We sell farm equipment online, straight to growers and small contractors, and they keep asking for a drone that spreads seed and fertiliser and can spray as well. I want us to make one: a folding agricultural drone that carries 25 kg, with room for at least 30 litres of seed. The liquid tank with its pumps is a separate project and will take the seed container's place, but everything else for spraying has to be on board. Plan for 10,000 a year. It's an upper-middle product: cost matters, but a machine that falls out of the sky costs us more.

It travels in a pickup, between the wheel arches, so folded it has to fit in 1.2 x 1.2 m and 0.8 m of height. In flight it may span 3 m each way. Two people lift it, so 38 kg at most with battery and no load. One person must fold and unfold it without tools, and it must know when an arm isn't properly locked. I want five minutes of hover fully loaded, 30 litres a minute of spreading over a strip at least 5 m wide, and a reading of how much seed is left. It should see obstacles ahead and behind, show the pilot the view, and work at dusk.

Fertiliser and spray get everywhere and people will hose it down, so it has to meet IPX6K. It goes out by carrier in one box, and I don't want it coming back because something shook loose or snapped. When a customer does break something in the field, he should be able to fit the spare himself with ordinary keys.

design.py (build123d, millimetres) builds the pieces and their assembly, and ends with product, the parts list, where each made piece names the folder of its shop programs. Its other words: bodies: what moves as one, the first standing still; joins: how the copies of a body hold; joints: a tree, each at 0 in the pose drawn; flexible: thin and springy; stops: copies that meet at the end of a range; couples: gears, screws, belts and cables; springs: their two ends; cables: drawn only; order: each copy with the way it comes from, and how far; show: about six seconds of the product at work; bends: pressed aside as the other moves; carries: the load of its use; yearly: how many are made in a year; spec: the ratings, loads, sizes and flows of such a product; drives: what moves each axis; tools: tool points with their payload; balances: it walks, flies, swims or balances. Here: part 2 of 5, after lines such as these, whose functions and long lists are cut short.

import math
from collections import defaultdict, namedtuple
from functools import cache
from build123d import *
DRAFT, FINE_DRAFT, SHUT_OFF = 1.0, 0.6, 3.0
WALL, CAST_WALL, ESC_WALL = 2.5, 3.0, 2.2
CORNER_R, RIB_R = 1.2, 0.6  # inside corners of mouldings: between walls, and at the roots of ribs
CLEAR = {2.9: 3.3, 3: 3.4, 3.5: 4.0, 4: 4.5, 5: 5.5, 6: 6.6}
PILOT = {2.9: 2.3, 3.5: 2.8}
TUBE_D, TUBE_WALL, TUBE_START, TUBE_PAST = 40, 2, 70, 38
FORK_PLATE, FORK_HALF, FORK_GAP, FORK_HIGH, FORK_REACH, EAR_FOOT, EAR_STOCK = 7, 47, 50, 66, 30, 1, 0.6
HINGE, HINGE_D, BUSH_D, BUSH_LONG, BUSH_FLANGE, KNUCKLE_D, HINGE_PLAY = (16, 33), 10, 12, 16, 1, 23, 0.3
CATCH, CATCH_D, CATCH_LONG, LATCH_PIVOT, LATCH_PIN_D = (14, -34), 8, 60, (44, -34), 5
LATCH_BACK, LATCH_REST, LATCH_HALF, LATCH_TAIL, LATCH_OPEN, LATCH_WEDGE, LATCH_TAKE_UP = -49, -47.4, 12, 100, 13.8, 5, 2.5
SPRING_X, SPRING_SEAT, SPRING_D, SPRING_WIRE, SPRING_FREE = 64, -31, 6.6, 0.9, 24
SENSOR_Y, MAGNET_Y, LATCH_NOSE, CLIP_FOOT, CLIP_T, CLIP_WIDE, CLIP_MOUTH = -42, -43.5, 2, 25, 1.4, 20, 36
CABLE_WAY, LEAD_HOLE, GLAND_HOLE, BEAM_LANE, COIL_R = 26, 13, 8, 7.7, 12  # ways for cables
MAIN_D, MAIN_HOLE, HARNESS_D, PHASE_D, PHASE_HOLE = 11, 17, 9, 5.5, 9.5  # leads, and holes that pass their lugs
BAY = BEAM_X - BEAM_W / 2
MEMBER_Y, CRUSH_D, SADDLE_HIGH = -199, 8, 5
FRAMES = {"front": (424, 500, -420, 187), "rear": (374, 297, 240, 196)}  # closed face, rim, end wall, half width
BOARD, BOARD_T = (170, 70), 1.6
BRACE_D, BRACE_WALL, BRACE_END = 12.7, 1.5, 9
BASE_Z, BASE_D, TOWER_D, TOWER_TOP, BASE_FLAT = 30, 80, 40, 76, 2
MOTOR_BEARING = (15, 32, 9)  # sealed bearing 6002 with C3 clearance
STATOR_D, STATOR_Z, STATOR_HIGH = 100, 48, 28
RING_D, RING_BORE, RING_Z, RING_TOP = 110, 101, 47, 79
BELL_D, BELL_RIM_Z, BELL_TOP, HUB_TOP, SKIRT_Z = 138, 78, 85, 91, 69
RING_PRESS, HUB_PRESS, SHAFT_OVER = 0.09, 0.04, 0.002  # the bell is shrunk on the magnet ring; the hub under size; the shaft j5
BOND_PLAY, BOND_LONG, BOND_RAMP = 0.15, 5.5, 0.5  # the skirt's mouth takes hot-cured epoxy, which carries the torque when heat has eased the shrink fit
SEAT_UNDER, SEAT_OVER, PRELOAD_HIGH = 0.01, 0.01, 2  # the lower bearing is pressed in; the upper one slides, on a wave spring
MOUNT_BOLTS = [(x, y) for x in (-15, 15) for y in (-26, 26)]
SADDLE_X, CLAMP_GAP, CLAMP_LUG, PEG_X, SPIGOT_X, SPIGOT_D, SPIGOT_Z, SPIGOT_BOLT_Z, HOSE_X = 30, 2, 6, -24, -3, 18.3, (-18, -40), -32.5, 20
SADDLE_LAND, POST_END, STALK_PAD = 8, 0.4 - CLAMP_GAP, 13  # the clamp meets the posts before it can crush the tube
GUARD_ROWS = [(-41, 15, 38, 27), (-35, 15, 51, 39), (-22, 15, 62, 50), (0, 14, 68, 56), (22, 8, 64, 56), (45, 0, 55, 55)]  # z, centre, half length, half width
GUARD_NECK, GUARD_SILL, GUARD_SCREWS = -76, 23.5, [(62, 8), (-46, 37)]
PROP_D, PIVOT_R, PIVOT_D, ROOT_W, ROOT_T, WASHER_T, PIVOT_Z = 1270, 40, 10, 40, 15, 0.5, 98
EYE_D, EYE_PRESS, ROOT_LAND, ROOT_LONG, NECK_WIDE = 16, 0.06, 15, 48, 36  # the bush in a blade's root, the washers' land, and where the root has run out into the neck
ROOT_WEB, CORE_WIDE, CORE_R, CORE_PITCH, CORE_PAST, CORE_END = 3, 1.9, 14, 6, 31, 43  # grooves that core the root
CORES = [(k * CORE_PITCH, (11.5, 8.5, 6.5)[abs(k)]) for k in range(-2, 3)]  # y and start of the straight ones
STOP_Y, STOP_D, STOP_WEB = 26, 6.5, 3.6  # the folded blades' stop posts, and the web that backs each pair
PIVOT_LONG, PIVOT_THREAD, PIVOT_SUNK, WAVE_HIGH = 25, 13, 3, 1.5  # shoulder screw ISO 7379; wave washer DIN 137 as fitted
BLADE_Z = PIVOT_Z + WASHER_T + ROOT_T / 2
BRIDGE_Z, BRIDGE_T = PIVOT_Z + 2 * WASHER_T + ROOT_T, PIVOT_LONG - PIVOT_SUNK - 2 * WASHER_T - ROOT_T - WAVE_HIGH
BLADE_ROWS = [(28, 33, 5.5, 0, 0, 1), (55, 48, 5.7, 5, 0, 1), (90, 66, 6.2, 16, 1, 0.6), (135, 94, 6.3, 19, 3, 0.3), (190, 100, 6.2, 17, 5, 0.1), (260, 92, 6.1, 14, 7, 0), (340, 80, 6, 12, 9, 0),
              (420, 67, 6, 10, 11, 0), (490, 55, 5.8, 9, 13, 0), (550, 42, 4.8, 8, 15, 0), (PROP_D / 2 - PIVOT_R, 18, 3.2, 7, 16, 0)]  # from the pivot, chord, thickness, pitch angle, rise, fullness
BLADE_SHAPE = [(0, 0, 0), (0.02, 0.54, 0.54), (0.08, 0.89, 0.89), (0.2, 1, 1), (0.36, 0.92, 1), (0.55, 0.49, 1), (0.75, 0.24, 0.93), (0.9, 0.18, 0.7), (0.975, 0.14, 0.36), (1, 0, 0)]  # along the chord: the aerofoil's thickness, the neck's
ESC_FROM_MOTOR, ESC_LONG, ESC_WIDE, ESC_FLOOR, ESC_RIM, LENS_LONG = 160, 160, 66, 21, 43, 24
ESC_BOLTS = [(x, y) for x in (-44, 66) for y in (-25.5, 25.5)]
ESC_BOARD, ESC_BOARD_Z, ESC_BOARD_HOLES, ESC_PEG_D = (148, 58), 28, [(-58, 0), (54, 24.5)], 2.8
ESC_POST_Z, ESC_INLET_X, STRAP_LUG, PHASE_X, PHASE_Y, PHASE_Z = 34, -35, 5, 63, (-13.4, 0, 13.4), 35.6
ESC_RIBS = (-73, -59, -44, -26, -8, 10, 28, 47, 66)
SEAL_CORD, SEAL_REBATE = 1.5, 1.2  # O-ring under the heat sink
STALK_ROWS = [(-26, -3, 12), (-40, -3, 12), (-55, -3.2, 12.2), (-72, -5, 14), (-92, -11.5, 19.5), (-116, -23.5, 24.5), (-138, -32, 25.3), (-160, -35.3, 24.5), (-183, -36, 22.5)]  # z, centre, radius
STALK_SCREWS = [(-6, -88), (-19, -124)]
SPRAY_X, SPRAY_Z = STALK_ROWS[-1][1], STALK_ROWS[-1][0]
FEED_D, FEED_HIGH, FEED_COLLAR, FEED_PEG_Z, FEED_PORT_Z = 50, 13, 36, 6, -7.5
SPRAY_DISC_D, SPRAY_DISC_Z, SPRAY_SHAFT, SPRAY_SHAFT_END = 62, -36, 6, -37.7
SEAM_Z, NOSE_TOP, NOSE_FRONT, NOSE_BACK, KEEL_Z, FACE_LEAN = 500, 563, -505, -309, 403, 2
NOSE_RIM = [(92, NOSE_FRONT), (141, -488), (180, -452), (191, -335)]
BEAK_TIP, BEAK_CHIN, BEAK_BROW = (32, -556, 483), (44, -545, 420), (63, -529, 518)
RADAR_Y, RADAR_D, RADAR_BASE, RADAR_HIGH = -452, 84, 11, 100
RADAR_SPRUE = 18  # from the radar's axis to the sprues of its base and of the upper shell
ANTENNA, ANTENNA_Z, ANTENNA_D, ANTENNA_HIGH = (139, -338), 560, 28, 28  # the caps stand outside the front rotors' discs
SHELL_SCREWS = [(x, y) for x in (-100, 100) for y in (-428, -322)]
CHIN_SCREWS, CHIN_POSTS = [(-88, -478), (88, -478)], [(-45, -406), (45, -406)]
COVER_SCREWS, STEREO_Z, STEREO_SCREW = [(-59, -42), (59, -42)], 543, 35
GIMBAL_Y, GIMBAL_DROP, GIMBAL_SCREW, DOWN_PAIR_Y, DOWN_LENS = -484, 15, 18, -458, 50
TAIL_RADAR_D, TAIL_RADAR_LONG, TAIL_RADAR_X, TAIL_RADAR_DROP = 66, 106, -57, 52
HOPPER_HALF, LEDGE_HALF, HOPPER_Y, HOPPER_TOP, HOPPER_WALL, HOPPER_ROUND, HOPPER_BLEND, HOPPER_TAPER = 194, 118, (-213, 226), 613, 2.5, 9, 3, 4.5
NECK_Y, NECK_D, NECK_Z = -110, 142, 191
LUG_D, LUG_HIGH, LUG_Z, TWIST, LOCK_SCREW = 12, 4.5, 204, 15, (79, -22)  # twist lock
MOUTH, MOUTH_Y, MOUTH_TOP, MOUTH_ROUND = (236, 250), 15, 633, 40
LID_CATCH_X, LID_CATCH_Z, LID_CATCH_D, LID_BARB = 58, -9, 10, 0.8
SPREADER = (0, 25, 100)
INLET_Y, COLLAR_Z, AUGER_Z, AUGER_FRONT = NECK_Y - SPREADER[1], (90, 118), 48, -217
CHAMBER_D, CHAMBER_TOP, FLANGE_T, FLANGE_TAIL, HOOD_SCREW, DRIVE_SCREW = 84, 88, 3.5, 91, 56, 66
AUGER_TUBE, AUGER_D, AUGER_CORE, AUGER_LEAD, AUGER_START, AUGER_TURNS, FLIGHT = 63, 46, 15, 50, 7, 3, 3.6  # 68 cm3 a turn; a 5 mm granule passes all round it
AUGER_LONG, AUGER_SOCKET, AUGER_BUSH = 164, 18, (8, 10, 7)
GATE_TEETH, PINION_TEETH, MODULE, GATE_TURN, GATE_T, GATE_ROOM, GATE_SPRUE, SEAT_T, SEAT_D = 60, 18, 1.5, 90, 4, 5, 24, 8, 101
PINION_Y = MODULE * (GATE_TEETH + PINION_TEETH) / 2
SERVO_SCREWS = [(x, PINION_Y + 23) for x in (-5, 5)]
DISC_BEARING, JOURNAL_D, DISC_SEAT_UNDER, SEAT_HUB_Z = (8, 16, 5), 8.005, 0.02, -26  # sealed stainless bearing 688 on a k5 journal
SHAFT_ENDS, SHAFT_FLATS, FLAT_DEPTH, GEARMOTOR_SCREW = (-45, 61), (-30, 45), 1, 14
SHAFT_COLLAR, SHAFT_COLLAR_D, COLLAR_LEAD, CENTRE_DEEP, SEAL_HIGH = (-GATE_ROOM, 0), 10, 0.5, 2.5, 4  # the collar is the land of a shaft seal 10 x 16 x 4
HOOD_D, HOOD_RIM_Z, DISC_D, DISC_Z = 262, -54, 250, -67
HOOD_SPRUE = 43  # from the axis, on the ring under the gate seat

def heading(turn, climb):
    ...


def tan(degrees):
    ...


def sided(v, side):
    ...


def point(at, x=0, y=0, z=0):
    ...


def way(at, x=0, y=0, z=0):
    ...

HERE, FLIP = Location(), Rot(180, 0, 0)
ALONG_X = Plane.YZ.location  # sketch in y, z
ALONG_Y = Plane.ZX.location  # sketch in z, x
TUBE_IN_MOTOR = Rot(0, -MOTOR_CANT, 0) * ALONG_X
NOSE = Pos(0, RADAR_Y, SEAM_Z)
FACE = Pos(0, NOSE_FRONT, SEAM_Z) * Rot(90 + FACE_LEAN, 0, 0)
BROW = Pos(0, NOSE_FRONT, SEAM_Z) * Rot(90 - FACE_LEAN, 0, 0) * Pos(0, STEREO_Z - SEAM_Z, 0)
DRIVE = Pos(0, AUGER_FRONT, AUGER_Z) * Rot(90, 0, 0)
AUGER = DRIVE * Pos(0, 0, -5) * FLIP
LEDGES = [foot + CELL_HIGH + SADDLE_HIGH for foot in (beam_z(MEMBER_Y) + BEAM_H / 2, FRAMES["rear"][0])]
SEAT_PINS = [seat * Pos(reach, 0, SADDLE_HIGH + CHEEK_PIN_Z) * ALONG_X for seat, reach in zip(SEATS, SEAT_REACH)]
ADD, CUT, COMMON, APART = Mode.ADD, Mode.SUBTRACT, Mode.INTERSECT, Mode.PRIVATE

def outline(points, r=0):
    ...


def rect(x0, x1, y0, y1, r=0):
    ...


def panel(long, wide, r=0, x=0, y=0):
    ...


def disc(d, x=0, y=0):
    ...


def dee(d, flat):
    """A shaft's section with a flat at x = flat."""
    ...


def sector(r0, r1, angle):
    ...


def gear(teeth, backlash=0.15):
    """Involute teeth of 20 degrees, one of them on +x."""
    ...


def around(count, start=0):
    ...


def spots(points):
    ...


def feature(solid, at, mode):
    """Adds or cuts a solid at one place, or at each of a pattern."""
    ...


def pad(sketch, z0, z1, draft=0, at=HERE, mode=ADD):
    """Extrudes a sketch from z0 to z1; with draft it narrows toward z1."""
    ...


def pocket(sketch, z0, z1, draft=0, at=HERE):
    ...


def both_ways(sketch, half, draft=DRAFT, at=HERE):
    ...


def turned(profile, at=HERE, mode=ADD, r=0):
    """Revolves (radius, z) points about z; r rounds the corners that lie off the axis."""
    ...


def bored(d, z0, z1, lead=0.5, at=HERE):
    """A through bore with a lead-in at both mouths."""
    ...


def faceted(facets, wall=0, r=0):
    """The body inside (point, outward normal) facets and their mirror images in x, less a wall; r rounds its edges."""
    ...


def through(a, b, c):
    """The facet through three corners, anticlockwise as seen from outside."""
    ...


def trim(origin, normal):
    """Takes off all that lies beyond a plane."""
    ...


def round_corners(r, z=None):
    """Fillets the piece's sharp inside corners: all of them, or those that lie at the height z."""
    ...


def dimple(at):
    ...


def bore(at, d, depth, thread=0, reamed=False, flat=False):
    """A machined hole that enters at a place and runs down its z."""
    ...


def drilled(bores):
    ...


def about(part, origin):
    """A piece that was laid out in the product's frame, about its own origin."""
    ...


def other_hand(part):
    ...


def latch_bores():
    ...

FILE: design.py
@cache
def make_latch_lever(machined=True):
    """A channel that straddles the sleeve's lug. Its hooks ride up the catch pin and drop behind it; their self-locking wedge takes up the play."""
    (x, y), r, outer = CATCH, CATCH_D / 2, LATCH_BACK - 3
    wedge = lambda v, less=0: (x - r / math.cos(math.radians(LATCH_WEDGE)) - v * tan(LATCH_WEDGE) - less, y + v)
    with BuildPart() as p:
        pad(rect(-LATCH_HALF - 0.2, LATCH_HALF + 0.2, 0, LATCH_TAIL + 5), outer, -26, FINE_DRAFT, ALONG_Y)
        pocket(rect(-3.6, 3.6, LATCH_NOSE + 3.5, LATCH_TAIL + 10), -26, LATCH_BACK, FINE_DRAFT, ALONG_Y)  # the closed nose takes the lock sensor's magnet
        pad(outline([(LATCH_NOSE - 0.3, outer), (LATCH_TAIL + 0.5, outer), (LATCH_TAIL, -36.6), (58, -35), (49, -27.5), (38, -27.5), (21, y - r - LATCH_TAKE_UP), wedge(-r - LATCH_TAKE_UP),
                     wedge(3.5), wedge(3.5, 3), (LATCH_NOSE, y - r - 3)], 0.6), -LATCH_HALF - 2, LATCH_HALF + 2, mode=COMMON)
        pad(disc(4.4, 0, SPRING_X), LATCH_BACK, LATCH_BACK + 3, 3, ALONG_Y)
        if machined:
            drilled(latch_bores())
    return p.part


@cache
def make_latch_spring():
    with BuildPart() as p:
        ring(SPRING_D - 2 * SPRING_WIRE, SPRING_D, 0, SPRING_SEAT - LATCH_BACK)
    return p.part


PIN_HEAD, PIN_THREAD, PIN_SOCKET, PIN_PLAY = (16, 5), 14, (5, 3), 0.03


@cache
def make_hinge_pin():
    r, (head, high), end = (HINGE_D - PIN_PLAY) / 2, PIN_HEAD, -FORK_HIGH - PIN_THREAD
    with BuildPart() as p:
        turned([(0, high), (head / 2 - 1, high), (head / 2, high - 1), (head / 2, 0), (r, 0), (r, -FORK_HIGH), (4, -0.5 - FORK_HIGH), (4, end + 0.8), (3.2, end), (0, end)])
        with BuildSketch(Plane.XY.offset(high)):
            RegularPolygon(PIN_SOCKET[0] / 2, 6, major_radius=False)
        extrude(amount=-PIN_SOCKET[1], mode=CUT)
    return p.part


# ---------------------------------------------------------------- motor and propeller

def base_bores():
    return [bore(Pos(x, y, POST_END) * FLIP, 5, 19, 12) for x, y in MOUNT_BOLTS]


@cache
def make_motor_base(machined=True):
    """Saddle on the tube, flange, and the tower that carries the stator outside and both bearings inside."""
    tower, seat, loose, wide = TOWER_D / 2, (MOTOR_BEARING[1] - SEAT_UNDER) / 2, (MOTOR_BEARING[1] + SEAT_OVER) / 2, MOTOR_BEARING[2]
    low, high = BASE_Z + wide, TOWER_TOP - wide - PRELOAD_HIGH
    with BuildPart() as p:
        pad(panel(2 * SADDLE_X + 5, 52, 4), BASE_Z, CLAMP_GAP + 2, DRAFT)
        pocket(panel(2 * (SADDLE_X - SADDLE_LAND) + 5, 45, 2), CLAMP_GAP, BASE_Z, 1.5)
        pad(disc(10.5), BASE_Z, POST_END, DRAFT, spots(MOUNT_BOLTS))
        pocket(disc(TUBE_D), -50, 50, at=TUBE_IN_MOTOR)
        outer = [(tower, STATOR_Z), (tower, TOWER_TOP - 0.5), (tower - 0.5, TOWER_TOP)] if machined else [(tower + 0.8, STATOR_Z), (tower + 0.3, TOWER_TOP)]
        turned([(0, BASE_Z), (BASE_D / 2, BASE_Z), (BASE_D / 2 - 0.2, BASE_Z + 3), (tower + 3.3, BASE_Z + 3), (tower + 1.8, BASE_Z + 4.5), (tower + 1.5, STATOR_Z), *outer, (0, TOWER_TOP)])
        trim((BASE_D / 2 - BASE_FLAT, 0, BASE_Z), heading(0, DRAFT))  # flat for the gate
        if machined:
            inner = [(seat + 0.5, BASE_Z), (seat, BASE_Z + 0.5), (seat, low), (14.2, low), (13.4, high), (loose, high), (loose, TOWER_TOP - 0.5), (loose + 0.5, TOWER_TOP)]
        else:
            inner = [(seat - 0.4, BASE_Z), (seat - 0.7, low), (14.2, low), (13.4, high), (seat - 0.7, high), (seat - 0.4, TOWER_TOP)]
        turned([(0, BASE_Z), *inner, (0, TOWER_TOP)], mode=CUT)
        pocket(disc(6.2), BASE_Z + 3, POST_END + 18, 3, spots(MOUNT_BOLTS))
        if machined:
            drilled(base_bores())
        else:
            pocket(disc(3.9), POST_END, POST_END + 14, 1.5, spots(MOUNT_BOLTS))
    return p.part


STALK_BOLT = Pos(SPIGOT_X, 0, SPIGOT_BOLT_Z) * ALONG_Y


def tube_clamp_bores():
    return [bore(STALK_BOLT * Pos(0, 0, SPIGOT_D / 2), CLEAR[4], SPIGOT_D + 1)]


@cache
def make_tube_clamp(machined=True):
    with BuildPart() as p:
        pad(disc(TUBE_D + 2 * CAST_WALL), -50, 50, at=TUBE_IN_MOTOR)
        pad(panel(2 * SADDLE_X + 6, 70), -CLAMP_GAP, -30, 1.5, mode=COMMON)
        pad(panel(44, 64, 6), -CLAMP_GAP, -CLAMP_GAP - CLAMP_LUG, 2)
        pad(disc(SPIGOT_D, SPIGOT_X), *SPIGOT_Z, DRAFT)
        pocket(disc(TUBE_D), -50, 50, at=TUBE_IN_MOTOR)
        pad(disc(6, PEG_X), -22, -18.5, 3)  # clocks the motor on the tube
        pocket(disc(13.4, SPIGOT_X), SPIGOT_Z[0] + 1, SPIGOT_Z[1] - 1, 1.5)
        pocket(disc(16, HOSE_X), -15, -25, 2)
        pocket(disc(CLEAR[5] + 0.4), -CLAMP_GAP, -CLAMP_GAP - CLAMP_LUG, 2, spots(MOUNT_BOLTS))
        if machined:
            drilled(tube_clamp_bores())
    return p.part


def bell_bores():
    return [b for x in (-PIVOT_R, PIVOT_R) for b in (bore(Pos(x, 0, PIVOT_Z), PIVOT_D, PIVOT_SUNK, flat=True), bore(Pos(x, 0, PIVOT_Z - PIVOT_SUNK), 8, 18, 16))]


@cache
def make_motor_bell(machined=True):
    """Hub, rain cap, the skirt that takes the magnet ring, and the seats and stops of both blades."""
    rim, ring, hub = BELL_D / 2, (RING_D - RING_PRESS) / 2, (MOTOR_BEARING[0] - HUB_PRESS) / 2
    mouth, land = (RING_D + BOND_PLAY) / 2, SKIRT_Z + BOND_LONG
    skirt = [(mouth + 0.5, SKIRT_Z), (mouth, SKIRT_Z + 0.5), (mouth, land), (ring, land + BOND_RAMP), (ring, RING_TOP)] if machined else [(ring - 0.3, SKIRT_Z), (ring - 0.6, RING_TOP)]
    centre = [(hub + 0.4, TOWER_TOP), (hub, TOWER_TOP + 0.4), (hub, HUB_TOP)] if machined else [(hub - 0.4, TOWER_TOP), (hub - 0.9, HUB_TOP - 3), (0, HUB_TOP - 3), (0, HUB_TOP)]
    with BuildPart() as p:
        turned([*centre, (12, HUB_TOP), (12.3, BELL_TOP + 1.5), (14, BELL_TOP), (54, BELL_TOP), (rim - 0.3, BELL_RIM_Z + 3), (rim, BELL_RIM_Z), (rim - 2, BELL_RIM_Z), (58.6, BELL_RIM_Z + 2.5),
                (58, SKIRT_Z), *skirt, (52.5, RING_TOP), (51.5, BELL_TOP - 3), (12, BELL_TOP - 3), (10, TOWER_TOP)])
        pad(disc(18.5), BELL_TOP - 1, PIVOT_Z, 1.5, spots([(-PIVOT_R, 0), (PIVOT_R, 0)]))
        pad(rect(11, PIVOT_R - 7, -2.5, 2.5), BELL_TOP - 1, HUB_TOP - 0.5, 2, around(2))
        pad(rect(11, 52, -1.5, 1.5), BELL_TOP - 1, BELL_TOP + 3, 3, around(2, 60) + around(2, 120))
        stop = PIVOT_R - NECK_WIDE / 2 - 3
        pad(disc(STOP_D), BELL_TOP - 1, BLADE_Z + 2, DRAFT, spots([(x, y) for x in (-stop, stop) for y in (-STOP_Y, STOP_Y)]))
        pad(panel(2 * stop, STOP_WEB, y=STOP_Y), BELL_TOP - 1, BLADE_Z - 3, 1.5, around(2))
        pocket(disc(11, 38), BELL_TOP + 0.5, BELL_TOP - 4, 3, around(2, 90) + around(2, 31) + around(2, 149))
        if machined:
            drilled(bell_bores())
        else:
            pocket(disc(6.4), BELL_TOP - 4, PIVOT_Z - 2, 1.5, spots([(-PIVOT_R, 0), (PIVOT_R, 0)]))
    return p.part


SHAFT_HEAD, SHAFT_FOOT = (19, 2), BASE_Z + 0.2


def motor_shaft_bores():
    return [bore(Pos(0, 0, SHAFT_FOOT) * FLIP, 6, 16, 13)]


@cache
def make_motor_shaft():
    r, (head, high) = (MOTOR_BEARING[0] + SHAFT_OVER) / 2, SHAFT_HEAD
    with BuildPart() as p:
        turned([(0, SHAFT_FOOT), (r - 0.5, SHAFT_FOOT), (r, SHAFT_FOOT + 1), (r, HUB_TOP), (head / 2, HUB_TOP), (head / 2, HUB_TOP + high), (0, HUB_TOP + high)])
        chamfer(p.edges().filter_by(GeomType.CIRCLE).sort_by(Axis.Z)[-1], 0.3)
        drilled(motor_shaft_bores())
    return p.part


SPACER_D, SPACER_WALL, SPACER_LONG = 19.05, 1.9, TOWER_TOP - BASE_Z - 2 * MOTOR_BEARING[2]


@cache
def make_bearing_spacer():
    with BuildPart() as p:
        ring(SPACER_D - 2 * SPACER_WALL, SPACER_D, 0, SPACER_LONG)
    return p.part


def blade_clamp_bores():
    return [bore(Pos(x, 0, BRIDGE_T), PIVOT_D + 0.03, BRIDGE_T + 2, reamed=True) for x in (-PIVOT_R, PIVOT_R)]


@cache
def make_blade_clamp(machined=True):
    """Ties the tops of both pivots together against the blades' pull."""
    with BuildPart() as p:
        pad(panel(2 * PIVOT_R + 30, 30, 14), 0, BRIDGE_T, 3)
        pocket(panel(26, 20, 4), BRIDGE_T, WALL, 5, spots([(-15, 0), (15, 0)]))
        pocket(disc(PIVOT_D - 1), BRIDGE_T, 0, 2, spots([(-PIVOT_R, 0), (PIVOT_R, 0)]))
        if machined:
            drilled(blade_clamp_bores())
    return p.part


def blade_curves(row):
    """Upper and lower curve of a cambered section, from the leading edge on +y."""
    x, chord, thick, angle, rise, full = row
    wide, camber = chord * math.cos(math.radians(angle)), 0.04 * chord * min(angle / 8, 1)
    lead = min(wide / 2, 8 + wide / 4)
    shape = [(u, foil + full * (neck - foil)) for u, foil, neck in BLADE_SHAPE]  # against flutter the neck is full, and the aerofoil's mass lies well forward
    spot = lambda u, t: Vector(x, lead - u * wide, rise + (lead - u * wide) * tan(angle) + 4 * camber * u * (1 - u) + t * thick / 2)
    return [Edge.make_spline([spot(u, s * t) for u, t in shape], parameters=[0, 0.04, 0.11, 0.23, 0.38, 0.56, 0.75, 0.89, 0.965, 1]) for s in (1, -1)]


def blade_root():
    half, neck = ROOT_T / 2, NECK_WIDE / 2
    with BuildPart() as p:
        both_ways(disc(ROOT_W), half, FINE_DRAFT)
        both_ways(outline([(0, -neck), (ROOT_LONG - 16, -neck), (ROOT_LONG, 3 - neck), (ROOT_LONG, neck - 3), (ROOT_LONG - 16, neck), (0, neck)]), half, FINE_DRAFT)
        for s in (1, -1):
            trim((ROOT_LAND, 0, s * half), (half - 2, 0, s * (ROOT_LONG - ROOT_LAND)))
        bored(EYE_D - EYE_PRESS, -half, half)
    return p.part


@cache
def make_ccw_blade():
    with BuildPart() as p:
        loft([Face(Wire(blade_curves(row))) for row in BLADE_ROWS])
        add(blade_root())
        w = CORE_WIDE / 2
        for s in (1, -1):  # the grooves follow the pull: one round the back of the eye, the others along the neck
            top, floor = s * ROOT_T / 2, s * ROOT_WEB / 2
            groove = outline([(CORE_R - w, top), (CORE_R - w + 0.25, floor), (CORE_R + w - 0.25, floor), (CORE_R + w, top)])
            revolve(Rot(0, 0, -CORE_PAST) * (Plane.YZ * groove), Axis.Z, 180 + 2 * CORE_PAST, mode=CUT)
            for y, start in CORES:
                pocket(rect(start, CORE_END, y - w, y + w, w - 0.1), top, floor, 2)
    return p.part


@cache
def make_cw_blade():
    return other_hand(make_ccw_blade())


def oval(z, x, long, wide):
    """A level section whose seam lies on -y."""
    return Face(Wire(Edge.make_spline([(x + long * math.sin(a), -wide * math.cos(a), z) for a in (k * math.pi / 8 for k in range(16))], periodic=True, parameters=list(range(17)))))


@cache
def guard_body(wall=0):
    """The pod round a motor's mount with its neck on the tube; with a wall, its room."""
    shifts = [(0.8, 0.6), (0.7, 0.7), (0.4, 0.9), (0, 1), (0, 1), (0.4, 1)]  # how a wall moves each row up and in
    pod = Solid.make_loft([oval(z + wall * up, x, a - wall * inward, b - wall * inward).outer_wire() for (z, x, a, b), (up, inward) in zip(GUARD_ROWS, shifts)])
    pod = pod.split(Plane((0, 0, GUARD_ROWS[0][0] + 0.6 + wall), z_dir=heading(90, DRAFT - 90)), Keep.BOTTOM)
    neck = Solid.make_cylinder(26 - wall, 55, Plane((0, 0, GUARD_NECK - 5), x_dir=(-1, 0, 0))).split(Plane((0, 0, GUARD_NECK + wall), z_dir=heading(0, DRAFT - 90)), Keep.BOTTOM)
    return pod + TUBE_IN_MOTOR * neck


def guard_ways():
    """The neck's bore, and the air inlet and drain, where the atomizer's stalk and hose pass."""
    return [pad(disc(TUBE_D - 0.08), GUARD_NECK - 40, -60, at=TUBE_IN_MOTOR, mode=APART),
            pad(outline([(-18, -14), (31, -14), (29.5, 13.5), (-16.5, 13.5)], 11), -80, -36, mode=APART)]


def screw_wells(places, tapped, reach):
    """Wells from outside toward the seam of a shell that lies on +y; their floors take the head, or the thread."""
    floor = 9 if tapped else WALL
    for x, z in places:
        turned([(0, floor), (3.2, floor), (3.2 + reach * tan(DRAFT), floor + reach), (0, floor + reach)], Pos(x, 0, z) * ALONG_Y, CUT)
        pocket(disc((PILOT if tapped else CLEAR)[2.9], z, x), -1, floor + 1, at=ALONG_Y)


def well_posts(places, reach):
    turned([(0, -1), (4.6, -1), (4.6 + reach * tan(DRAFT), reach), (0, reach)], [Pos(x, 0, z) * ALONG_Y for x, z in places])


def guard_half(tapped):
    with BuildPart() as p:
        well_posts(GUARD_SCREWS, 60)
        pad(panel(2.6, 19.6, x=24), 60, 26, FINE_DRAFT, ALONG_Y)  # keys the guard between the motor base's posts
        add(guard_body(1), mode=COMMON)
        add(guard_body() - guard_body(WALL))
        trim((0, 0, 0), (0, -1, 0))
        trim((0, 0, GUARD_ROWS[-1][0] - 0.1), heading(90, 90 - DRAFT))
        add(guard_ways(), mode=CUT)
        window = pad(rect(9, 29, -60, -26, 4), 60, GUARD_SILL, DRAFT, ALONG_Y, APART)  # for the phase leads; its sill cuts squarely through the wall
        add(window.fillet(3, window.edges().group_by(Axis.Y)[0]), mode=CUT)
        screw_wells(GUARD_SCREWS, tapped, 60)
    return p.part


@cache
def make_left_guard():
    return guard_half(False)


@cache
def make_right_guard():
    return other_hand(guard_half(True))


# ---------------------------------------------------------------- motor controller

PHASE_OUTLETS = [Pos(ESC_LONG / 2, y, ESC_RIM) * Rot(0, DRAFT, 0) * Pos(0, 0, PHASE_Z - ESC_RIM) * ALONG_X for y in PHASE_Y]
LENS = Pos((LENS_LONG - ESC_LONG) / 2, 0, ESC_RIM + WALL)


def case_outline(inward=0):
    return panel(ESC_LONG - 2 * inward, ESC_WIDE - 2 * inward, 6 - inward)


@cache
def make_controller_case():
    with BuildPart() as p:
        pad(panel(ESC_WALL, ESC_WIDE - 2.4), ESC_FLOOR, 8, FINE_DRAFT, spots([(x, 0) for x in ESC_RIBS]))
        pad(disc(10), ESC_FLOOR, 1, DRAFT, spots(ESC_BOLTS))
        pocket(disc(TUBE_D), -90, 90, at=ALONG_X)
        pad(case_outline(), ESC_RIM, ESC_FLOOR, DRAFT)
        pocket(case_outline(ESC_WALL), ESC_RIM, ESC_FLOOR + ESC_WALL, DRAFT)
        round_corners(RIB_R, ESC_FLOOR)
        round_corners(CORNER_R, ESC_FLOOR + ESC_WALL)
        pocket(case_outline(ESC_WALL - SEAL_REBATE), ESC_RIM, ESC_RIM - SEAL_REBATE)
        for x, y in ESC_BOLTS:
            pad(panel(9, 11.5, 3), ESC_FLOOR + 1, ESC_POST_Z, DRAFT, Pos(x, y + math.copysign(0.9, y)))
        pocket(disc(CLEAR[4] + 0.6), 1, ESC_POST_Z, FINE_DRAFT, spots(ESC_BOLTS))
        pad(disc(6), ESC_FLOOR + 1, ESC_BOARD_Z, DRAFT, spots(ESC_BOARD_HOLES))
        pad(disc(ESC_PEG_D), ESC_BOARD_Z, ESC_BOARD_Z + 1.4, 3, spots(ESC_BOARD_HOLES))
        pad(disc(4), ESC_FLOOR + 1, ESC_BOARD_Z, DRAFT, spots([(x, y) for x in (-24, 20, 48) for y in (-12, 12)]))  # back the board at its terminals and under the thermal pad
        pocket(disc(LEAD_HOLE, ESC_INLET_X), ESC_FLOOR + ESC_WALL, ESC_FLOOR)
        pocket(disc(PHASE_HOLE), 1, -ESC_WALL - 1, at=[Pos(at.position) * ALONG_X for at in PHASE_OUTLETS])
    return p.part


STRAP_X, STRAP_HALF = (ESC_BOLTS[0][0] + ESC_BOLTS[-1][0]) / 2, (ESC_BOLTS[-1][0] - ESC_BOLTS[0][0]) / 2


@cache
def make_controller_strap():
    """About the middle of its screws; a slotted rail stands on its upper edge."""
    end = STRAP_HALF + 12
    with BuildPart() as p:
        pad(disc(TUBE_D + 2 * WALL), -90, 90, at=ALONG_X)
        turned([(0, -2), (TUBE_D / 2 + 2, -2), (TUBE_D / 2 + 3.5, -1), (TUBE_D / 2 + 3.5, 1), (TUBE_D / 2 + 2, 2), (0, 2)], [Pos(x, 0) * ALONG_X for x in (-35, 35)])
        round_corners(CORNER_R)
        pad(panel(2 * end + 6, 70), -0.7, -30, DRAFT, mode=COMMON)
        pad(outline([(-end, -26), (end, -26), (end, 32), (end - 8, 44), (8 - end, 44), (-end, 32)], 3), -0.7, -3, DRAFT)
        round_corners(RIB_R, -3)
        pocket(rect(-4.5, 4.5, 28, 40, 1.5), -0.7, -3, DRAFT, spots([(x, 0) for x in range(-42, 43, 14)]))
        pad(panel(13, 63, 5), -0.7, -STRAP_LUG, DRAFT, spots([(-STRAP_HALF, 0), (STRAP_HALF, 0)]))
        pocket(disc(TUBE_D), -90, 90, at=ALONG_X)
        pocket(disc(CLEAR[4], -STRAP_X), 0, -STRAP_LUG, at=spots(ESC_BOLTS))
    return p.part


SINK_PAD, SINK_PAD_Z = (11, 55, -20, 20), ESC_BOARD_Z + BOARD_T + 5  # over the power transistors and their shunts


@cache
def make_heat_sink(machined=True):
    """The case's lid; its lip keeps the O-ring in the case's rebate."""
    x0, x1, y0, y1 = SINK_PAD
    with BuildPart() as p:
        pad(case_outline(ESC_WALL + 0.5), ESC_RIM, ESC_RIM - 1.6, 3)
        pocket(case_outline(ESC_WALL + 2), ESC_RIM - 1.6, ESC_RIM, 3)
        pad(case_outline(), ESC_RIM, ESC_RIM + WALL, 3)
        pad(rect(x0, x1, y0, y1, 4), ESC_RIM, SINK_PAD_Z, 3)
        pocket(rect(x0 + 2.4, x1 - 2.4, y0 + 2.4, y1 - 2.4, 2), ESC_RIM + WALL, SINK_PAD_Z + WALL, 3)
        fins = range(LENS_LONG - ESC_LONG // 2 + 2, ESC_LONG // 2 - 4, 6)
        pad(panel(1.9, ESC_WIDE - 6), ESC_RIM + 2, ESC_RIM + 8, 2.5, spots([(x, 0) for x in fins]))
        pad(panel(2.7, y1 - y0 - 3), SINK_PAD_Z + 2, ESC_RIM + WALL, 2, spots([(x, 0) for x in fins if x0 + 4 < x < x1 - 4]))
        pad(disc(8), ESC_RIM, ESC_POST_Z, 2, spots(ESC_BOLTS))
        pad(disc(6.4), ESC_RIM, ESC_BOARD_Z + BOARD_T, 2, spots(ESC_BOARD_HOLES))  # hold the board down
        pocket(panel(12, 46, 4, LENS.position.X), ESC_RIM + WALL, ESC_RIM, 3)  # window of the lamp
        if machined:
            drilled(sink_bores())
    return p.part


def sink_bores():
    return [bore(Pos(x, y, ESC_POST_Z) * FLIP, 4, 9, 7.5) for x, y in ESC_BOLTS]


@cache
def make_lamp_lens():
    with BuildPart() as p:
        pad(panel(LENS_LONG - 0.4, ESC_WIDE - 0.4, 6), 0, 5.5, 3)
        fillet(p.edges().group_by(Axis.Z)[-1], 2.5)
        pocket(panel(LENS_LONG - 4.4, ESC_WIDE - 4.4, 4), 0, 3.5, 3)
        turned([(0, 4.5), (6, 4.5), (6, 5.5), (4, 6.5), (0, 7)], spots([(0, y) for y in (-16, 0, 16)]))
    return p.part


# ---------------------------------------------------------------- atomizer

@cache
def stalk_body(wall=0):
    past = {0: wall, len(STALK_ROWS) - 1: -wall}
    return Solid.make_loft([oval(z + past.get(k, 0), x, r - wall, r - wall).outer_wire() for k, (z, x, r) in enumerate(STALK_ROWS)])


def stalk_half(tapped):
    with BuildPart() as p:
        well_posts(STALK_SCREWS, 30)
        pad(disc(8, SPRAY_Z + FEED_PEG_Z, SPRAY_X), FEED_COLLAR / 2 + 5, FEED_COLLAR / 2 - 0.05, DRAFT, ALONG_Y)  # pad and peg grip the feed ring
        pad(disc(4, SPRAY_Z + FEED_PEG_Z, SPRAY_X), FEED_COLLAR / 2, FEED_COLLAR / 2 - 2.4, DRAFT, ALONG_Y)
        add(stalk_body(1), mode=COMMON)
        add(stalk_body() - stalk_body(2.3))
        (top, end), r = SPIGOT_Z, SPIGOT_D / 2 - 0.04
        turned([(r, top), (11, top), (11, end - 3), (r - (top - end) * tan(DRAFT), end)], Pos(SPIGOT_X, 0) * Rot(0, 0, -90))  # the neck squeezes the spigot along its whole length
        pad(disc(9), 10, STALK_PAD, DRAFT, STALK_BOLT)
        pocket(disc(CLEAR[4]), 0, STALK_PAD, at=STALK_BOLT)
        trim((0, 0, 0), (0, -1, 0))
        trim((0, 0, STALK_ROWS[0][0] - 0.1), heading(90, 90 - DRAFT))
        trim((0, 0, SPRAY_Z + 0.1), heading(90, DRAFT - 90))
        screw_wells(STALK_SCREWS, tapped, 30)
    return p.part


@cache
def make_left_stalk():
    return stalk_half(False)

@cache
def make_right_stalk():
    return other_hand(stalk_half(True))


def feed_ring_bores():
    return [bore(Pos(0, FEED_COLLAR / 2, FEED_PEG_Z) * ALONG_Y, 4.2, FEED_COLLAR + 1), bore(Pos(FEED_D / 2, 0, FEED_PORT_Z) * ALONG_X, 6, 6, reamed=True)]


@cache
def make_feed_ring(machined=True):
    with BuildPart() as p:
        pad(disc(FEED_D), -FEED_HIGH, 0, DRAFT)
        pocket(disc(FEED_D - 6), -FEED_HIGH, -3, DRAFT)
        pad(disc(FEED_COLLAR), 0, 12, FINE_DRAFT)
        pocket(disc(FEED_COLLAR - 5.4), 12, 0, FINE_DRAFT)
        pocket(disc(10.2), -3, 0)
        pocket(disc(CLEAR[3], 0, 9.5), -3, 0, at=around(2))
        if machined:
            drilled(feed_ring_bores())
    return p.part


@cache
def make_spray_cap():
    """Closes the feed ring and leads the liquid to the middle of the disc."""
    r, z = FEED_D / 2, -FEED_HIGH
    with BuildPart() as p:
        turned([(r - 0.5, z), (r - 0.5, z - 1), (r - 1.5, z - 11), (9, z - 14), (8.8, z - 11.5), (r - 4.6, z - 8.8), (r - 4.4, z + 2), (r - 3.2, z + 2), (r - 3.1, z)])
    return p.part


def spray_shaft(play=0):
    return dee(SPRAY_SHAFT + play, SPRAY_SHAFT / 2 - 0.7 + play / 2)


@cache
def make_inner_disc():
    with BuildPart() as p:
        pad(disc(46), 0, 1.6, 2)
        pad(disc(10), 1, 6, DRAFT)
        pad(rect(10, 22, -0.6, 0.6), 1, 4, 2, around(18))
        pocket(spray_shaft(0.1), 0, 6)
    return p.part


@cache
def make_outer_disc():
    with BuildPart() as p:
        pad(disc(SPRAY_DISC_D), 0, -2, 20)
        pad(rect(26, 29.5, -0.8, 0.8), 0, 5, 2, around(24))  # teeth that break the film into droplets
        pocket(spray_shaft(0.1), -2, 0)
    return p.part


# ---------------------------------------------------------------- nose and sensors

def rim_facet(k, climb):
    """The facet on stretch k of the nose's seam; its normal climbs by so many degrees."""
    (x0, y0), (x1, y1) = NOSE_RIM[k:k + 2]
    return (x0, y0, SEAM_Z), heading(math.degrees(math.atan2(y1 - y0, x1 - x0)) - 90, climb)


@cache
def crown_body(wall=0):
    """The nose above its seam, with the brow under the radar and the antennas' pedestals."""
    under, top = ((0, 0, SEAM_Z - 8), (0, 0, -1)), ((0, 0, NOSE_TOP), (0, 0, 1))
    crown = faceted([under, top, ((0, NOSE_FRONT, SEAM_Z), heading(-90, 42)), rim_facet(0, 44), rim_facet(1, 34), rim_facet(2, 33),
                     ((115, 0, NOSE_TOP), heading(0, 57)), ((0, NOSE_BACK, SEAM_Z), heading(90, 4))], wall, 3.5 - wall)
    brow = faceted([under, top, (BROW.position, way(BROW, z=1)), ((70, 0, NOSE_TOP), heading(0, 14)), ((0, -400, 0), (0, 1, 0))], wall, 3.5 - wall)
    posts = [Solid.make_cone(21.5 - wall, 18.5 - wall, 42 - wall, Plane((side * ANTENNA[0], ANTENNA[1], ANTENNA_Z - 42))) for side in (1, -1)]
    with BuildPart() as p:
        add(crown.fuse(brow, *(post.fillet(CORNER_R, post.edges().sort_by(Axis.Z)[-1:]) if wall else post for post in posts)))
        if not wall:
            round_corners(CORNER_R)
    return p.part.solid()


def upper_shell_bores():
    return [bore(BROW * Pos(x, 0, 0), d, 4) for x, d in ((-STEREO_SCREW, CLEAR[3]), (0, 8), (STEREO_SCREW, CLEAR[3]))]


@cache
def make_upper_shell(machined=True):
    with BuildPart() as p:
        pad(disc(13), NOSE_TOP, SEAM_Z, DRAFT, spots(SHELL_SCREWS))
        pad(disc(8), NOSE_TOP, SEAM_Z, FINE_DRAFT, spots(CHIN_SCREWS))
        add(crown_body(1), mode=COMMON)
        add(crown_body() - crown_body(WALL))
        trim((0, 0, SEAM_Z), (0, 0, -1))
        pocket(disc(9), NOSE_TOP + 1, SEAM_Z + WALL, DRAFT, spots(SHELL_SCREWS))
        pocket(disc(CLEAR[3]), SEAM_Z, SEAM_Z + WALL, at=spots(SHELL_SCREWS))
        pocket(disc(PILOT[2.9]), SEAM_Z, SEAM_Z + 25, at=spots(CHIN_SCREWS))
        pocket(disc(16, 0, RADAR_Y), NOSE_TOP - 3, NOSE_TOP)
        dimple([Pos(0, RADAR_Y, NOSE_TOP) * turn * Pos(RADAR_SPRUE, 0) for turn in around(3, 30)])
        pocket(disc(CLEAR[3], 30), NOSE_TOP - 3, NOSE_TOP, at=[Pos(0, RADAR_Y) * turn for turn in around(3, 90)])
        pocket(disc(10.2), ANTENNA_Z - 3, ANTENNA_Z, at=[Pos(side * ANTENNA[0], ANTENNA[1]) for side in (1, -1)])
        if machined:
            drilled(upper_shell_bores())
    return about(p.part, NOSE)


@cache
def chin_body(wall=0):
    """The nose below its seam, with the keel that carries the cameras."""
    over, front = ((0, 0, SEAM_Z + 8), (0, 0, 1)), (point(FACE, z=-wall), way(FACE, z=1))
    ahead = (point(FACE, z=40), way(FACE, z=1))
    chin = faceted([over, rim_facet(0, -14), rim_facet(1, -2), ((0, -450, 419), heading(-90, -75)), ((166, -455, 427), (0.3, -0.2, -0.93)),
                    ((0, -380, 0), (0, 1, 0)), ((195, 0, 0), (1, 0, 0))], wall, 3.5 - wall)
    keel = faceted([((0, 0, SEAM_Z - 8), (0, 0, 1)), ahead, ((0, 0, KEEL_Z), (0, 0, -1)), ((65, 0, KEEL_Z), heading(0, -4)), ((0, -444, KEEL_Z), heading(90, -20))], wall, 3.5 - wall)
    with BuildPart() as p:
        add([chin, keel])
        round_corners(CORNER_R + wall)
        trim(*front)
        fillet(faces().sort_by(Axis(*front))[-1].edges(), 3.2 - wall)
    return p.part.solid()


def chin_opening():
    """The lower shell is open toward the frame and the hinges."""
    edge = [(69, -400), (111, -430), (149, -457), (220, -457), (220, -360)]
    return pad(outline(edge + [(-x, y) for x, y in edge[::-1]]), SEAM_Z + 1, KEEL_Z - 15, SHUT_OFF, mode=APART)


def lower_shell_bores():
    return [bore(FACE * at, CLEAR[2.9], 4) for at in spots(COVER_SCREWS)]


@cache
def make_lower_shell(machined=True):
    under = FRAMES["front"][0]
    with BuildPart() as p:
        pad(disc(13.6), KEEL_Z, SEAM_Z, DRAFT, spots(CHIN_SCREWS))
        pad(disc(12), KEEL_Z - 8, under, DRAFT, spots(CHIN_POSTS))
        add(chin_body(1), mode=COMMON)
        add(chin_body() - chin_body(WALL))
        trim((0, 0, SEAM_Z), (0, 0, 1))
        add(chin_opening(), mode=CUT)
        pocket(disc(9.8), KEEL_Z, SEAM_Z - WALL, DRAFT, spots(CHIN_SCREWS))
        pocket(disc(CLEAR[2.9]), SEAM_Z - 3, SEAM_Z, at=spots(CHIN_SCREWS))
        pocket(disc(7.8), KEEL_Z - 8, under - WALL, DRAFT, spots(CHIN_POSTS))
        pocket(disc(CLEAR[3]), under - 3, under, at=spots(CHIN_POSTS))
        for x, y, d in ((GIMBAL_SCREW, GIMBAL_Y, CLEAR[3]), (DOWN_LENS, DOWN_PAIR_Y, 12.4), (STEREO_SCREW, DOWN_PAIR_Y, CLEAR[3])):
            pocket(disc(d), KEEL_Z, KEEL_Z + WALL, at=spots([(-x, y), (x, y)]))
        pocket(disc(8, 0, GIMBAL_Y), KEEL_Z, KEEL_Z + WALL)
        if machined:
            drilled(lower_shell_bores())
    return about(p.part, NOSE)


@cache
def beak_body(wall=0):
    cheek, jaw = (91, NOSE_FRONT, 496), (98, NOSE_FRONT + 4, 441)
    left = lambda corner: sided(corner, -1)
    return FACE.inverse() * faceted([through(BEAK_TIP, left(BEAK_TIP), BEAK_CHIN), through(BEAK_TIP, BEAK_BROW, left(BEAK_TIP)), through(BEAK_TIP, BEAK_CHIN, cheek),
                                     ((0, NOSE_FRONT, 529), heading(-90, 84)), (cheek, (0.62, -0.1, 0.72)), (BEAK_CHIN, heading(-90, -69)), (jaw, (0.55, -0.3, -0.78)),
                                     (point(FACE, z=-8), way(FACE, z=-1))], wall, 3.5 - wall)


@cache
def make_front_cover():
    """y up, z forward from the face of the lower shell."""
    with BuildPart() as p:
        pad(disc(8), 60, 0, FINE_DRAFT, spots(COVER_SCREWS))
        add(beak_body(1), mode=COMMON)
        add(beak_body() - beak_body(WALL))
        trim((0, 0, 0), (0, 0, -1))
        pocket(disc(PILOT[2.9]), 0, 26, at=spots(COVER_SCREWS))
        pocket(panel(48, 6, 2), 60, 5, DRAFT, [Pos(s * 44, 2) * Rot(0, 0, s * 48) for s in (1, -1)])  # air slits
    return p.part


def radome(d, high, r):
    with BuildPart() as p:
        pad(disc(d), 0, high, FINE_DRAFT)
        fillet(p.edges().sort_by(Axis.Z)[-1], r)
        room = pad(disc(d - 4), 0, high - 2, FINE_DRAFT, mode=APART)
        add(room.fillet(r - 2, [room.edges().sort_by(Axis.Z)[-1]]), mode=CUT)
    return p.part


@cache
def make_front_radome():
    return radome(RADAR_D + 1, RADAR_HIGH, 6)


@cache
def make_rear_radome():
    return radome(TAIL_RADAR_D, TAIL_RADAR_LONG, 6)


@cache
def make_antenna_cap():
    r = ANTENNA_D / 2
    with BuildPart() as p:
        add(radome(ANTENNA_D, ANTENNA_HIGH, 3.5))
        turned([(r - 1, 0), (r + 1, 0), (r + 0.9, 6), (r - 1, 8)])  # band at its foot
    return p.part


@cache
def make_radar_base():
    r = RADAR_D / 2
    with BuildPart() as p:
        turned([(8, 0), (r - 1, 0), (r - 0.6, RADAR_BASE - 2), (r + 0.4, RADAR_BASE - 1.5), (r + 0.5, RADAR_BASE), (r - 1.6, RADAR_BASE), (r - 1.8, RADAR_BASE + 6), (r - 3.6, RADAR_BASE + 6),
                (r - 4.2, 4), (r - 5.2, 3), (8.2, 3)])
        pocket(disc(CLEAR[3] + 0.3, 30), 3, 0, 3, around(3, 90))
        dimple([turn * Pos(RADAR_SPRUE, 0) * FLIP for turn in around(3, 90)])
    return p.part


def hanger_bores():
    return [bore(Pos(10, TAIL_RADAR_DROP, 11) * ALONG_X, CLEAR[4], 21)]


@cache
def make_radar_hanger(machined=True):
    """The rear radar's end plate, with an eye that slides on the brace."""
    with BuildPart() as p:
        pad(disc(TAIL_RADAR_D + 2), 0, 3.5, 2)
        pad(outline([(-22, 0), (22, 0), (10, TAIL_RADAR_DROP + 11), (-10, TAIL_RADAR_DROP + 11)], 6), 0, 3.5, 2)
        pad(disc(TAIL_RADAR_D - 4.2), 3.5, 10, DRAFT)
        pocket(disc(TAIL_RADAR_D - 9), 10, 3.5, DRAFT)
        pad(panel(19, 19, 5, y=TAIL_RADAR_DROP), 3.5, 19, FINE_DRAFT)
        pocket(disc(BRACE_D + 0.5, y=TAIL_RADAR_DROP), 19, 0, FINE_DRAFT)
        pocket(disc(CLEAR[3], 16), 0, 3.5, at=around(2))
        pocket(disc(8), 3.5, 0, 2)
        if machined:
            drilled(hanger_bores())
    return p.part


# ---------------------------------------------------------------- hopper

HOPPER = Pos(0, NECK_Y, NECK_Z)
LID_CATCHES = [turn * Pos(x, MOUTH[1] / 2, LID_CATCH_Z) for turn in around(2) for x in (-LID_CATCH_X, LID_CATCH_X)]
INLET = Pos(0, INLET_Y, LUG_Z - SPREADER[2])
LOCK = INLET * Pos(*LOCK_SCREW) * ALONG_X


def blended(solid, r):
    """Adds a solid, with a fillet all round where it meets the piece."""
    before = Compound(solids()).shell()
    add(solid)
    fillet([e for e in edges(Select.LAST) if all(skin.distance_to(e @ 0.5) < 1e-3 for skin in (before, solid.shell()))], r)


@cache
def hopper_body(wall=0):
    """The outer body, or the room inside a wall; neck and mouth run on past their trimmed ends."""
    (front, back), (front_ledge, rear_ledge), r, face = HOPPER_Y, LEDGES, HOPPER_ROUND - wall, MEMBER_Y + 13
    flank = lambda x, z, climb: ((x, NECK_Y, z), heading(HOPPER_TAPER, climb))
    chest = [flank(HOPPER_HALF, 0, 0), flank(HOPPER_HALF, 540, 15), flank(150, HOPPER_TOP, 50), ((0, 0, HOPPER_TOP), (0, 0, 1)), ((0, back, 0), (0, 1, 0)), ((0, face, 0), (0, -1, 0)),
             ((152, face, 0), heading(-40, 0)), ((135, back, 0), heading(45, 0)), ((0, back, 580), heading(90, 45)), ((0, 0, rear_ledge), (0, 0, -1)), ((0, 172, rear_ledge), heading(-90, -80.4))]
    ledge = [((LEDGE_HALF, 0, 0), (1, 0, 0)), ((0, 0, front_ledge), (0, 0, -1)), ((0, front, 0), (0, -1, 0)), ((0, front, 545), heading(-90, 12)), ((0, front + 60, 0), (0, 1, 0)), ((0, 0, 592), (0, 0, 1))]
    funnel = [((0, 0, 500), (0, 0, 1)), ((0, 0, 258), (0, 0, -1)), ((BAY - 6, 0, 0), (1, 0, 0)), ((0, face - 1, 258), heading(-90, 5.5)), ((0, 153, 0), (0, 1, 0)),
              ((120, 0, 292), heading(0, -20)), ((120, 0, 292), heading(0, -48)), ((0, -28, 258), heading(90, -58.5)), ((85, face, 292), (0.6, -0.8, -0.15))]
    collar = pad(panel(MOUTH[0] - 2 * wall, MOUTH[1] - 2 * wall, MOUTH_ROUND - wall, y=MOUTH_Y), 600, MOUTH_TOP + 8 - wall, mode=APART)
    lugs = [pad(disc(LUG_D - 2 * wall), 60, NECK_D / 2 + LUG_HIGH - 1.4 * wall, at=Pos(0, NECK_Y, LUG_Z) * turn * ALONG_X, mode=APART) for turn in around(2)]
    neck = pad(disc(NECK_D - 2 * wall), NECK_Z - 40 - wall, 280, at=Pos(0, NECK_Y) * Rot(0, 0, 45), mode=APART)
    with BuildPart() as p:
        add(faceted(chest, wall, r))
        for solid in (faceted(ledge, wall, r), faceted(funnel, wall, r), neck, collar):
            blended(solid, HOPPER_BLEND + wall)
        for lug in lugs:
            blended(lug, 0.6 + wall)
        for side in (1, -1):  # grip panel in each flank
            inward = wall * (math.sqrt(2) - 1)
            pocket(panel(240 + 2 * inward, 66 + 2 * inward, 18 + inward, side * 135, 488), 1 - wall, -6 - wall, 45,
                   Pos(side * HOPPER_HALF, NECK_Y) * Rot(0, 0, 90 + (HOPPER_TAPER - 90) * side) * ALONG_X)
    return about(p.part, HOPPER)


def hopper_bores():
    """For the lid's barbs, and for the tips of the thumb screws, which fill them."""
    mouth = HOPPER.inverse() * Pos(0, MOUTH_Y, MOUTH_TOP)
    return [bore(mouth * at * ALONG_Y, LID_CATCH_D, 4) for at in LID_CATCHES] + [bore(HOPPER.inverse() * at, CLEAR[5], 8) for at in (Pos(*SPREADER) * LOCK * Pos(0, 0, -10), *SEAT_PINS)]


@cache
def make_hopper():
    with BuildPart() as p:
        add(hopper_body() - hopper_body(HOPPER_WALL))
        trim((0, 0, 0), (0, 0, -1))
        trim((0, 0, MOUTH_TOP - NECK_Z), (0, 0, 1))
        drilled(hopper_bores())
    return p.part


def lid_slit():
    """Frees the skirt at a catch, and passes the tapered steel that forms the barb."""
    return faceted([((0, 0, 0), (0, 0, -1)), ((0, 0, 20), (0, 0, 1)), ((0, 0.45, 0), (0, 1, 0)), ((15, 0, 0), heading(0, -SHUT_OFF)), ((0, -LID_BARB - 0.6, 0), heading(-90, -SHUT_OFF))])


@cache
def make_hopper_lid():
    long, wide = MOUTH
    with BuildPart() as p:
        pad(panel(long + 5.4, wide + 5.4, MOUTH_ROUND + 2.7), -15, 2.2, DRAFT)
        fillet(p.edges().group_by(Axis.Z)[-1], 2)
        pad(panel(36, 16, 4), -15, -12.5, DRAFT, [at * Pos(0, 6, -LID_CATCH_Z) for at in LID_CATCHES])  # finger tabs
        pad(rect(-1, 1, 1, 11, 0.6), -13 - LID_CATCH_Z, -LID_CATCH_Z, DRAFT, [at * Pos(x, 0) for at in LID_CATCHES for x in (-16.5, 16.5)])  # their cheeks
        pocket(panel(long + 1, wide + 1, MOUTH_ROUND + 0.5), -15, 0, DRAFT)
        feature(lid_slit(), LID_CATCHES, CUT)
        ramp = pad(outline([(1, -1.4), (1, 6), (-LID_BARB, 6), (-LID_BARB, 3.4)]), -6, 6, at=ALONG_X, mode=APART)
        feature(ramp & pad(disc(LID_CATCH_D - 0.3), -1, 1, at=ALONG_Y, mode=APART), LID_CATCHES, ADD)
        pad(panel(1.6, wide - 30), 0, -6, DRAFT, spots([(x, 0) for x in (-60, 0, 60)]))
        pad(panel(long - 30, 1.6), 0, -6, DRAFT, spots([(0, y) for y in (-60, 0, 60)]))
    return p.part


# ---------------------------------------------------------------- spreader

def housing_rooms(wall=0):
    """Inlet cone, auger tube and drop chamber, each grown by a wall."""
    (low, high), r, past = COLLAR_Z, NECK_D / 2 + 0.5, 0 if wall > 2 else 1
    cone = turned([(0, AUGER_Z - 8), (25 + 1.3 * wall, AUGER_Z - 8), (r + wall, low - 0.4 * wall), (r + 0.3 + wall, high + past), (0, high + past)], Pos(0, INLET_Y), APART)
    tube = pad(disc(AUGER_TUBE + 2 * wall), past, AUGER_FRONT + 8, FINE_DRAFT, DRIVE, APART)
    chamber = pad(disc(CHAMBER_D - 6 + 2 * wall), -past, CHAMBER_TOP - 3 + wall, FINE_DRAFT, mode=APART)
    if not wall:
        cone, chamber = (room.fillet(radius, [room.edges().filter_by(GeomType.CIRCLE).sort_by(Axis.Z)[k]]) for room, radius, k in ((cone, 3, 1), (chamber, CORNER_R, -1)))
    return cone, tube, chamber


def roofed(sketch, thick, at=HERE):
    """A flange whose back falls away from a rounded ridge at x = 0, for draft."""
    gable = outline([(-1, -(thick + 1) / tan(FINE_DRAFT)), (thick, 0), (-1, (thick + 1) / tan(FINE_DRAFT))])
    roof = pad(gable.fillet_2d(200, gable.vertices().sort_by(Axis.X)[-1:]), -100, 100, at=ALONG_Y, mode=APART)
    add(at * (pad(sketch, 0, thick + 1, mode=APART) & roof))


def lug_entries():
    return [pad(rect(60, NECK_D / 2 + LUG_HIGH + 1, -7, 7), 15, -4, FINE_DRAFT, INLET * turn, APART) for turn in around(2, TWIST)]


def housing_bores():
    return [bore(LOCK, 5, 16, 14)]


def ears(reach, half):
    return outline([(reach, -7), (reach, 7), (18, half), (-18, half), (-reach, 7), (-reach, -7), (-18, -half), (18, -half)], 5)


@cache
def make_spreader_housing(machined=True):
    r, top = NECK_D / 2, COLLAR_Z[1]
    with BuildPart() as p:
        add(housing_rooms(3))
        turned([(r, top - 4), (r + 10, top - 2.5), (r + 10, top), (r, top)], Pos(0, INLET_Y))
        pad(disc(11.5), -14, 0, DRAFT, LOCK)
        half = [(21, -52), (HOOD_SCREW + 7, -6), (HOOD_SCREW + 7, 6), (24, PINION_Y), (14, FLANGE_TAIL)]
        roofed(outline(half + [(-x, y) for x, y in half[::-1]], 5), FLANGE_T)
        roofed(ears(DRIVE_SCREW + 8, 38), FLANGE_T + 0.5, DRIVE * Rot(0, 180, 0))
        round_corners(CORNER_R)
        add([*housing_rooms(), *lug_entries()], mode=CUT)
        for sketch in (disc(AUGER_BUSH[1] + 6), rect(-2, 2, -AUGER_TUBE / 2, 0)):  # hanger of the auger's far end
            add(pad(sketch, AUGER_LONG + 12, AUGER_LONG + 1, DRAFT, AUGER, APART) - housing_rooms()[2])
        pocket(disc(AUGER_BUSH[1] - 0.05), AUGER_LONG, AUGER_LONG + 12, at=AUGER)
        pocket(rect(-LUG_D / 2 - 0.5, 26.5, -LUG_D / 2 - 0.8, LUG_D / 2 + 0.1, 3), r + 6, r - 8, DRAFT, [INLET * turn * ALONG_X for turn in around(2)])  # the collar hangs on the lugs by these slots
        pocket(disc(3.8), 0, -14, DRAFT, LOCK)
        pocket(disc(12.2), CHAMBER_TOP - 3, CHAMBER_TOP)
        pocket(disc(CLEAR[3], GEARMOTOR_SCREW), CHAMBER_TOP - 3, CHAMBER_TOP, at=around(2))
        pocket(disc(CLEAR[3.5] + 0.2, HOOD_SCREW), 0, FLANGE_T, DRAFT, around(2))
        pocket(disc(9, 0, PINION_Y), 0, FLANGE_T, DRAFT)
        pocket(disc(CLEAR[3]), 0, FLANGE_T, at=spots(SERVO_SCREWS))
        pocket(disc(CLEAR[3.5], DRIVE_SCREW), 0, -5, at=[DRIVE * turn for turn in around(2)])
        if machined:
            drilled(housing_bores())
    return p.part


def gate_windows(z0, z1):
    pocket(sector(13.5, CHAMBER_D / 2 - 4, GATE_TURN - 6), z0, z1, at=around(2, 90))


@cache
def make_gate_seat(machined=True):
    """Floor of the drop chamber: windows, the rooms of gate and pinion, and both bearings of the disc."""
    _, outer, wide = DISC_BEARING
    with BuildPart() as p:
        for sketch in (disc(SEAT_D), disc(37, 0, PINION_Y), panel(2 * HOOD_SCREW, 3.6), disc(9.6, -HOOD_SCREW), disc(9.6, HOOD_SCREW)):
            pad(sketch, 0, -SEAT_T, DRAFT)
        for sketch in (disc(SEAT_D - 6), disc(32, 0, PINION_Y)):
            pocket(sketch, 0, -GATE_ROOM, DRAFT)
        pad(disc(21.8), -GATE_ROOM, -0.5, FINE_DRAFT)
        pad(disc(22), -SEAT_T, SEAT_HUB_Z, FINE_DRAFT)
        r, shoulder = (outer - (DISC_SEAT_UNDER if machined else 0.5)) / 2, outer / 2 - 1
        mouth = r if machined else r + 0.1
        turned([(0, 0), (mouth + 0.9, 0), (mouth, -0.9), (r, -GATE_ROOM - wide), (shoulder - 0.2, -GATE_ROOM - wide), (shoulder, SEAT_HUB_Z + wide), (r, SEAT_HUB_Z + wide),
                (mouth, SEAT_HUB_Z + 0.4 + outer / 2 - mouth), (outer / 2 + 0.4, SEAT_HUB_Z), (0, SEAT_HUB_Z)], mode=CUT)
        gate_windows(-SEAT_T, -4)
        dimple([turn * Pos(0, HOOD_SPRUE, -SEAT_T) * FLIP for turn in around(2)])
        pocket(disc(CLEAR[3.5], HOOD_SCREW), 0, -SEAT_T, at=around(2))
    return p.part


@cache
def make_gate():
    with BuildPart() as p:
        pad(gear(GATE_TEETH), 0, GATE_T)
        r = CHAMBER_D / 2
        turned([(r - 2.5, GATE_T), (r + 0.5, GATE_T), (r, GATE_ROOM - 0.4), (r - 2, GATE_ROOM - 0.4)])  # dust lip
        bored(22.2, 0, GATE_T, 0.3)
        gate_windows(0, GATE_T)
        pad(disc(6, GATE_SPRUE), GATE_T, GATE_ROOM - 0.4, 45)  # takes the sprue, on the face that slides on nothing
    return p.part


def pinion_sketches():
    return gear(PINION_TEETH), dee(6.1, 2.35)


PINION_T = GATE_ROOM - 0.4


@cache
def make_gate_pinion():
    teeth, eye = pinion_sketches()
    with BuildPart() as p:
        pad(teeth, 0, PINION_T)
        pocket(eye, 0, PINION_T)
    return p.part


@cache
def make_spreader_hood():
    r, top = HOOD_D / 2, -SEAT_T
    with BuildPart() as p:
        pad(rect(46, r - 2, -1.3, 1.3), HOOD_RIM_Z, top, FINE_DRAFT, around(4))
        turned([(0, top), (HOOD_SCREW + 2, top), (r - 1, HOOD_RIM_Z + 3), (0, HOOD_RIM_Z + 3)], mode=COMMON)
        turned([(0, top), (45, top), (r - 18, HOOD_RIM_Z + 8.3), (r, HOOD_RIM_Z + 1), (0, HOOD_RIM_Z)], mode=CUT)
        turned([(39, top), (48, top), (r - 17, HOOD_RIM_Z + 9.8), (r - 2.8, HOOD_RIM_Z + 3.8), (r - 2.2, HOOD_RIM_Z + 5.5), (r - 0.3, HOOD_RIM_Z + 5.5), (r, HOOD_RIM_Z),
                (r - 18, HOOD_RIM_Z + 7.5), (47.3, top - WALL), (39.1, top - WALL)])
        pad(disc(8, HOOD_SCREW), top - 5.5, top, DRAFT, around(2))
        pad(disc(8, HOOD_SCREW), top - 5.5, top - 12, DRAFT, around(2))
        pocket(disc(PILOT[3.5], HOOD_SCREW), top, top - 10.2, at=around(2))
    return p.part


def drive_shaft(play=0):
    d = DISC_BEARING[0]
    return dee(d + play, d / 2 - FLAT_DEPTH + play / 2)


@cache
def make_spreader_shaft():
    r, (low, high), (under, over), collar = DISC_BEARING[0] / 2, SHAFT_ENDS, SHAFT_COLLAR, SHAFT_COLLAR_D / 2
    with BuildPart() as p:
        turned([(0, low), (r - 0.4, low), (JOURNAL_D / 2, low + 0.4), (JOURNAL_D / 2, under), (collar, under), (collar, over - COLLAR_LEAD), (collar - COLLAR_LEAD, over), (r, over), (r, high - 0.4), (r - 0.4, high), (CENTRE_DEEP * tan(30), high), (0, high - CENTRE_DEEP)])
        for end, shoulder in zip(SHAFT_ENDS, SHAFT_FLATS):
            pocket(rect(r - FLAT_DEPTH, r + 1, -r, r), end, shoulder)
        drilled([bore(Pos(0, 0, low) * FLIP, 3, 11, 9)])
    return p.part
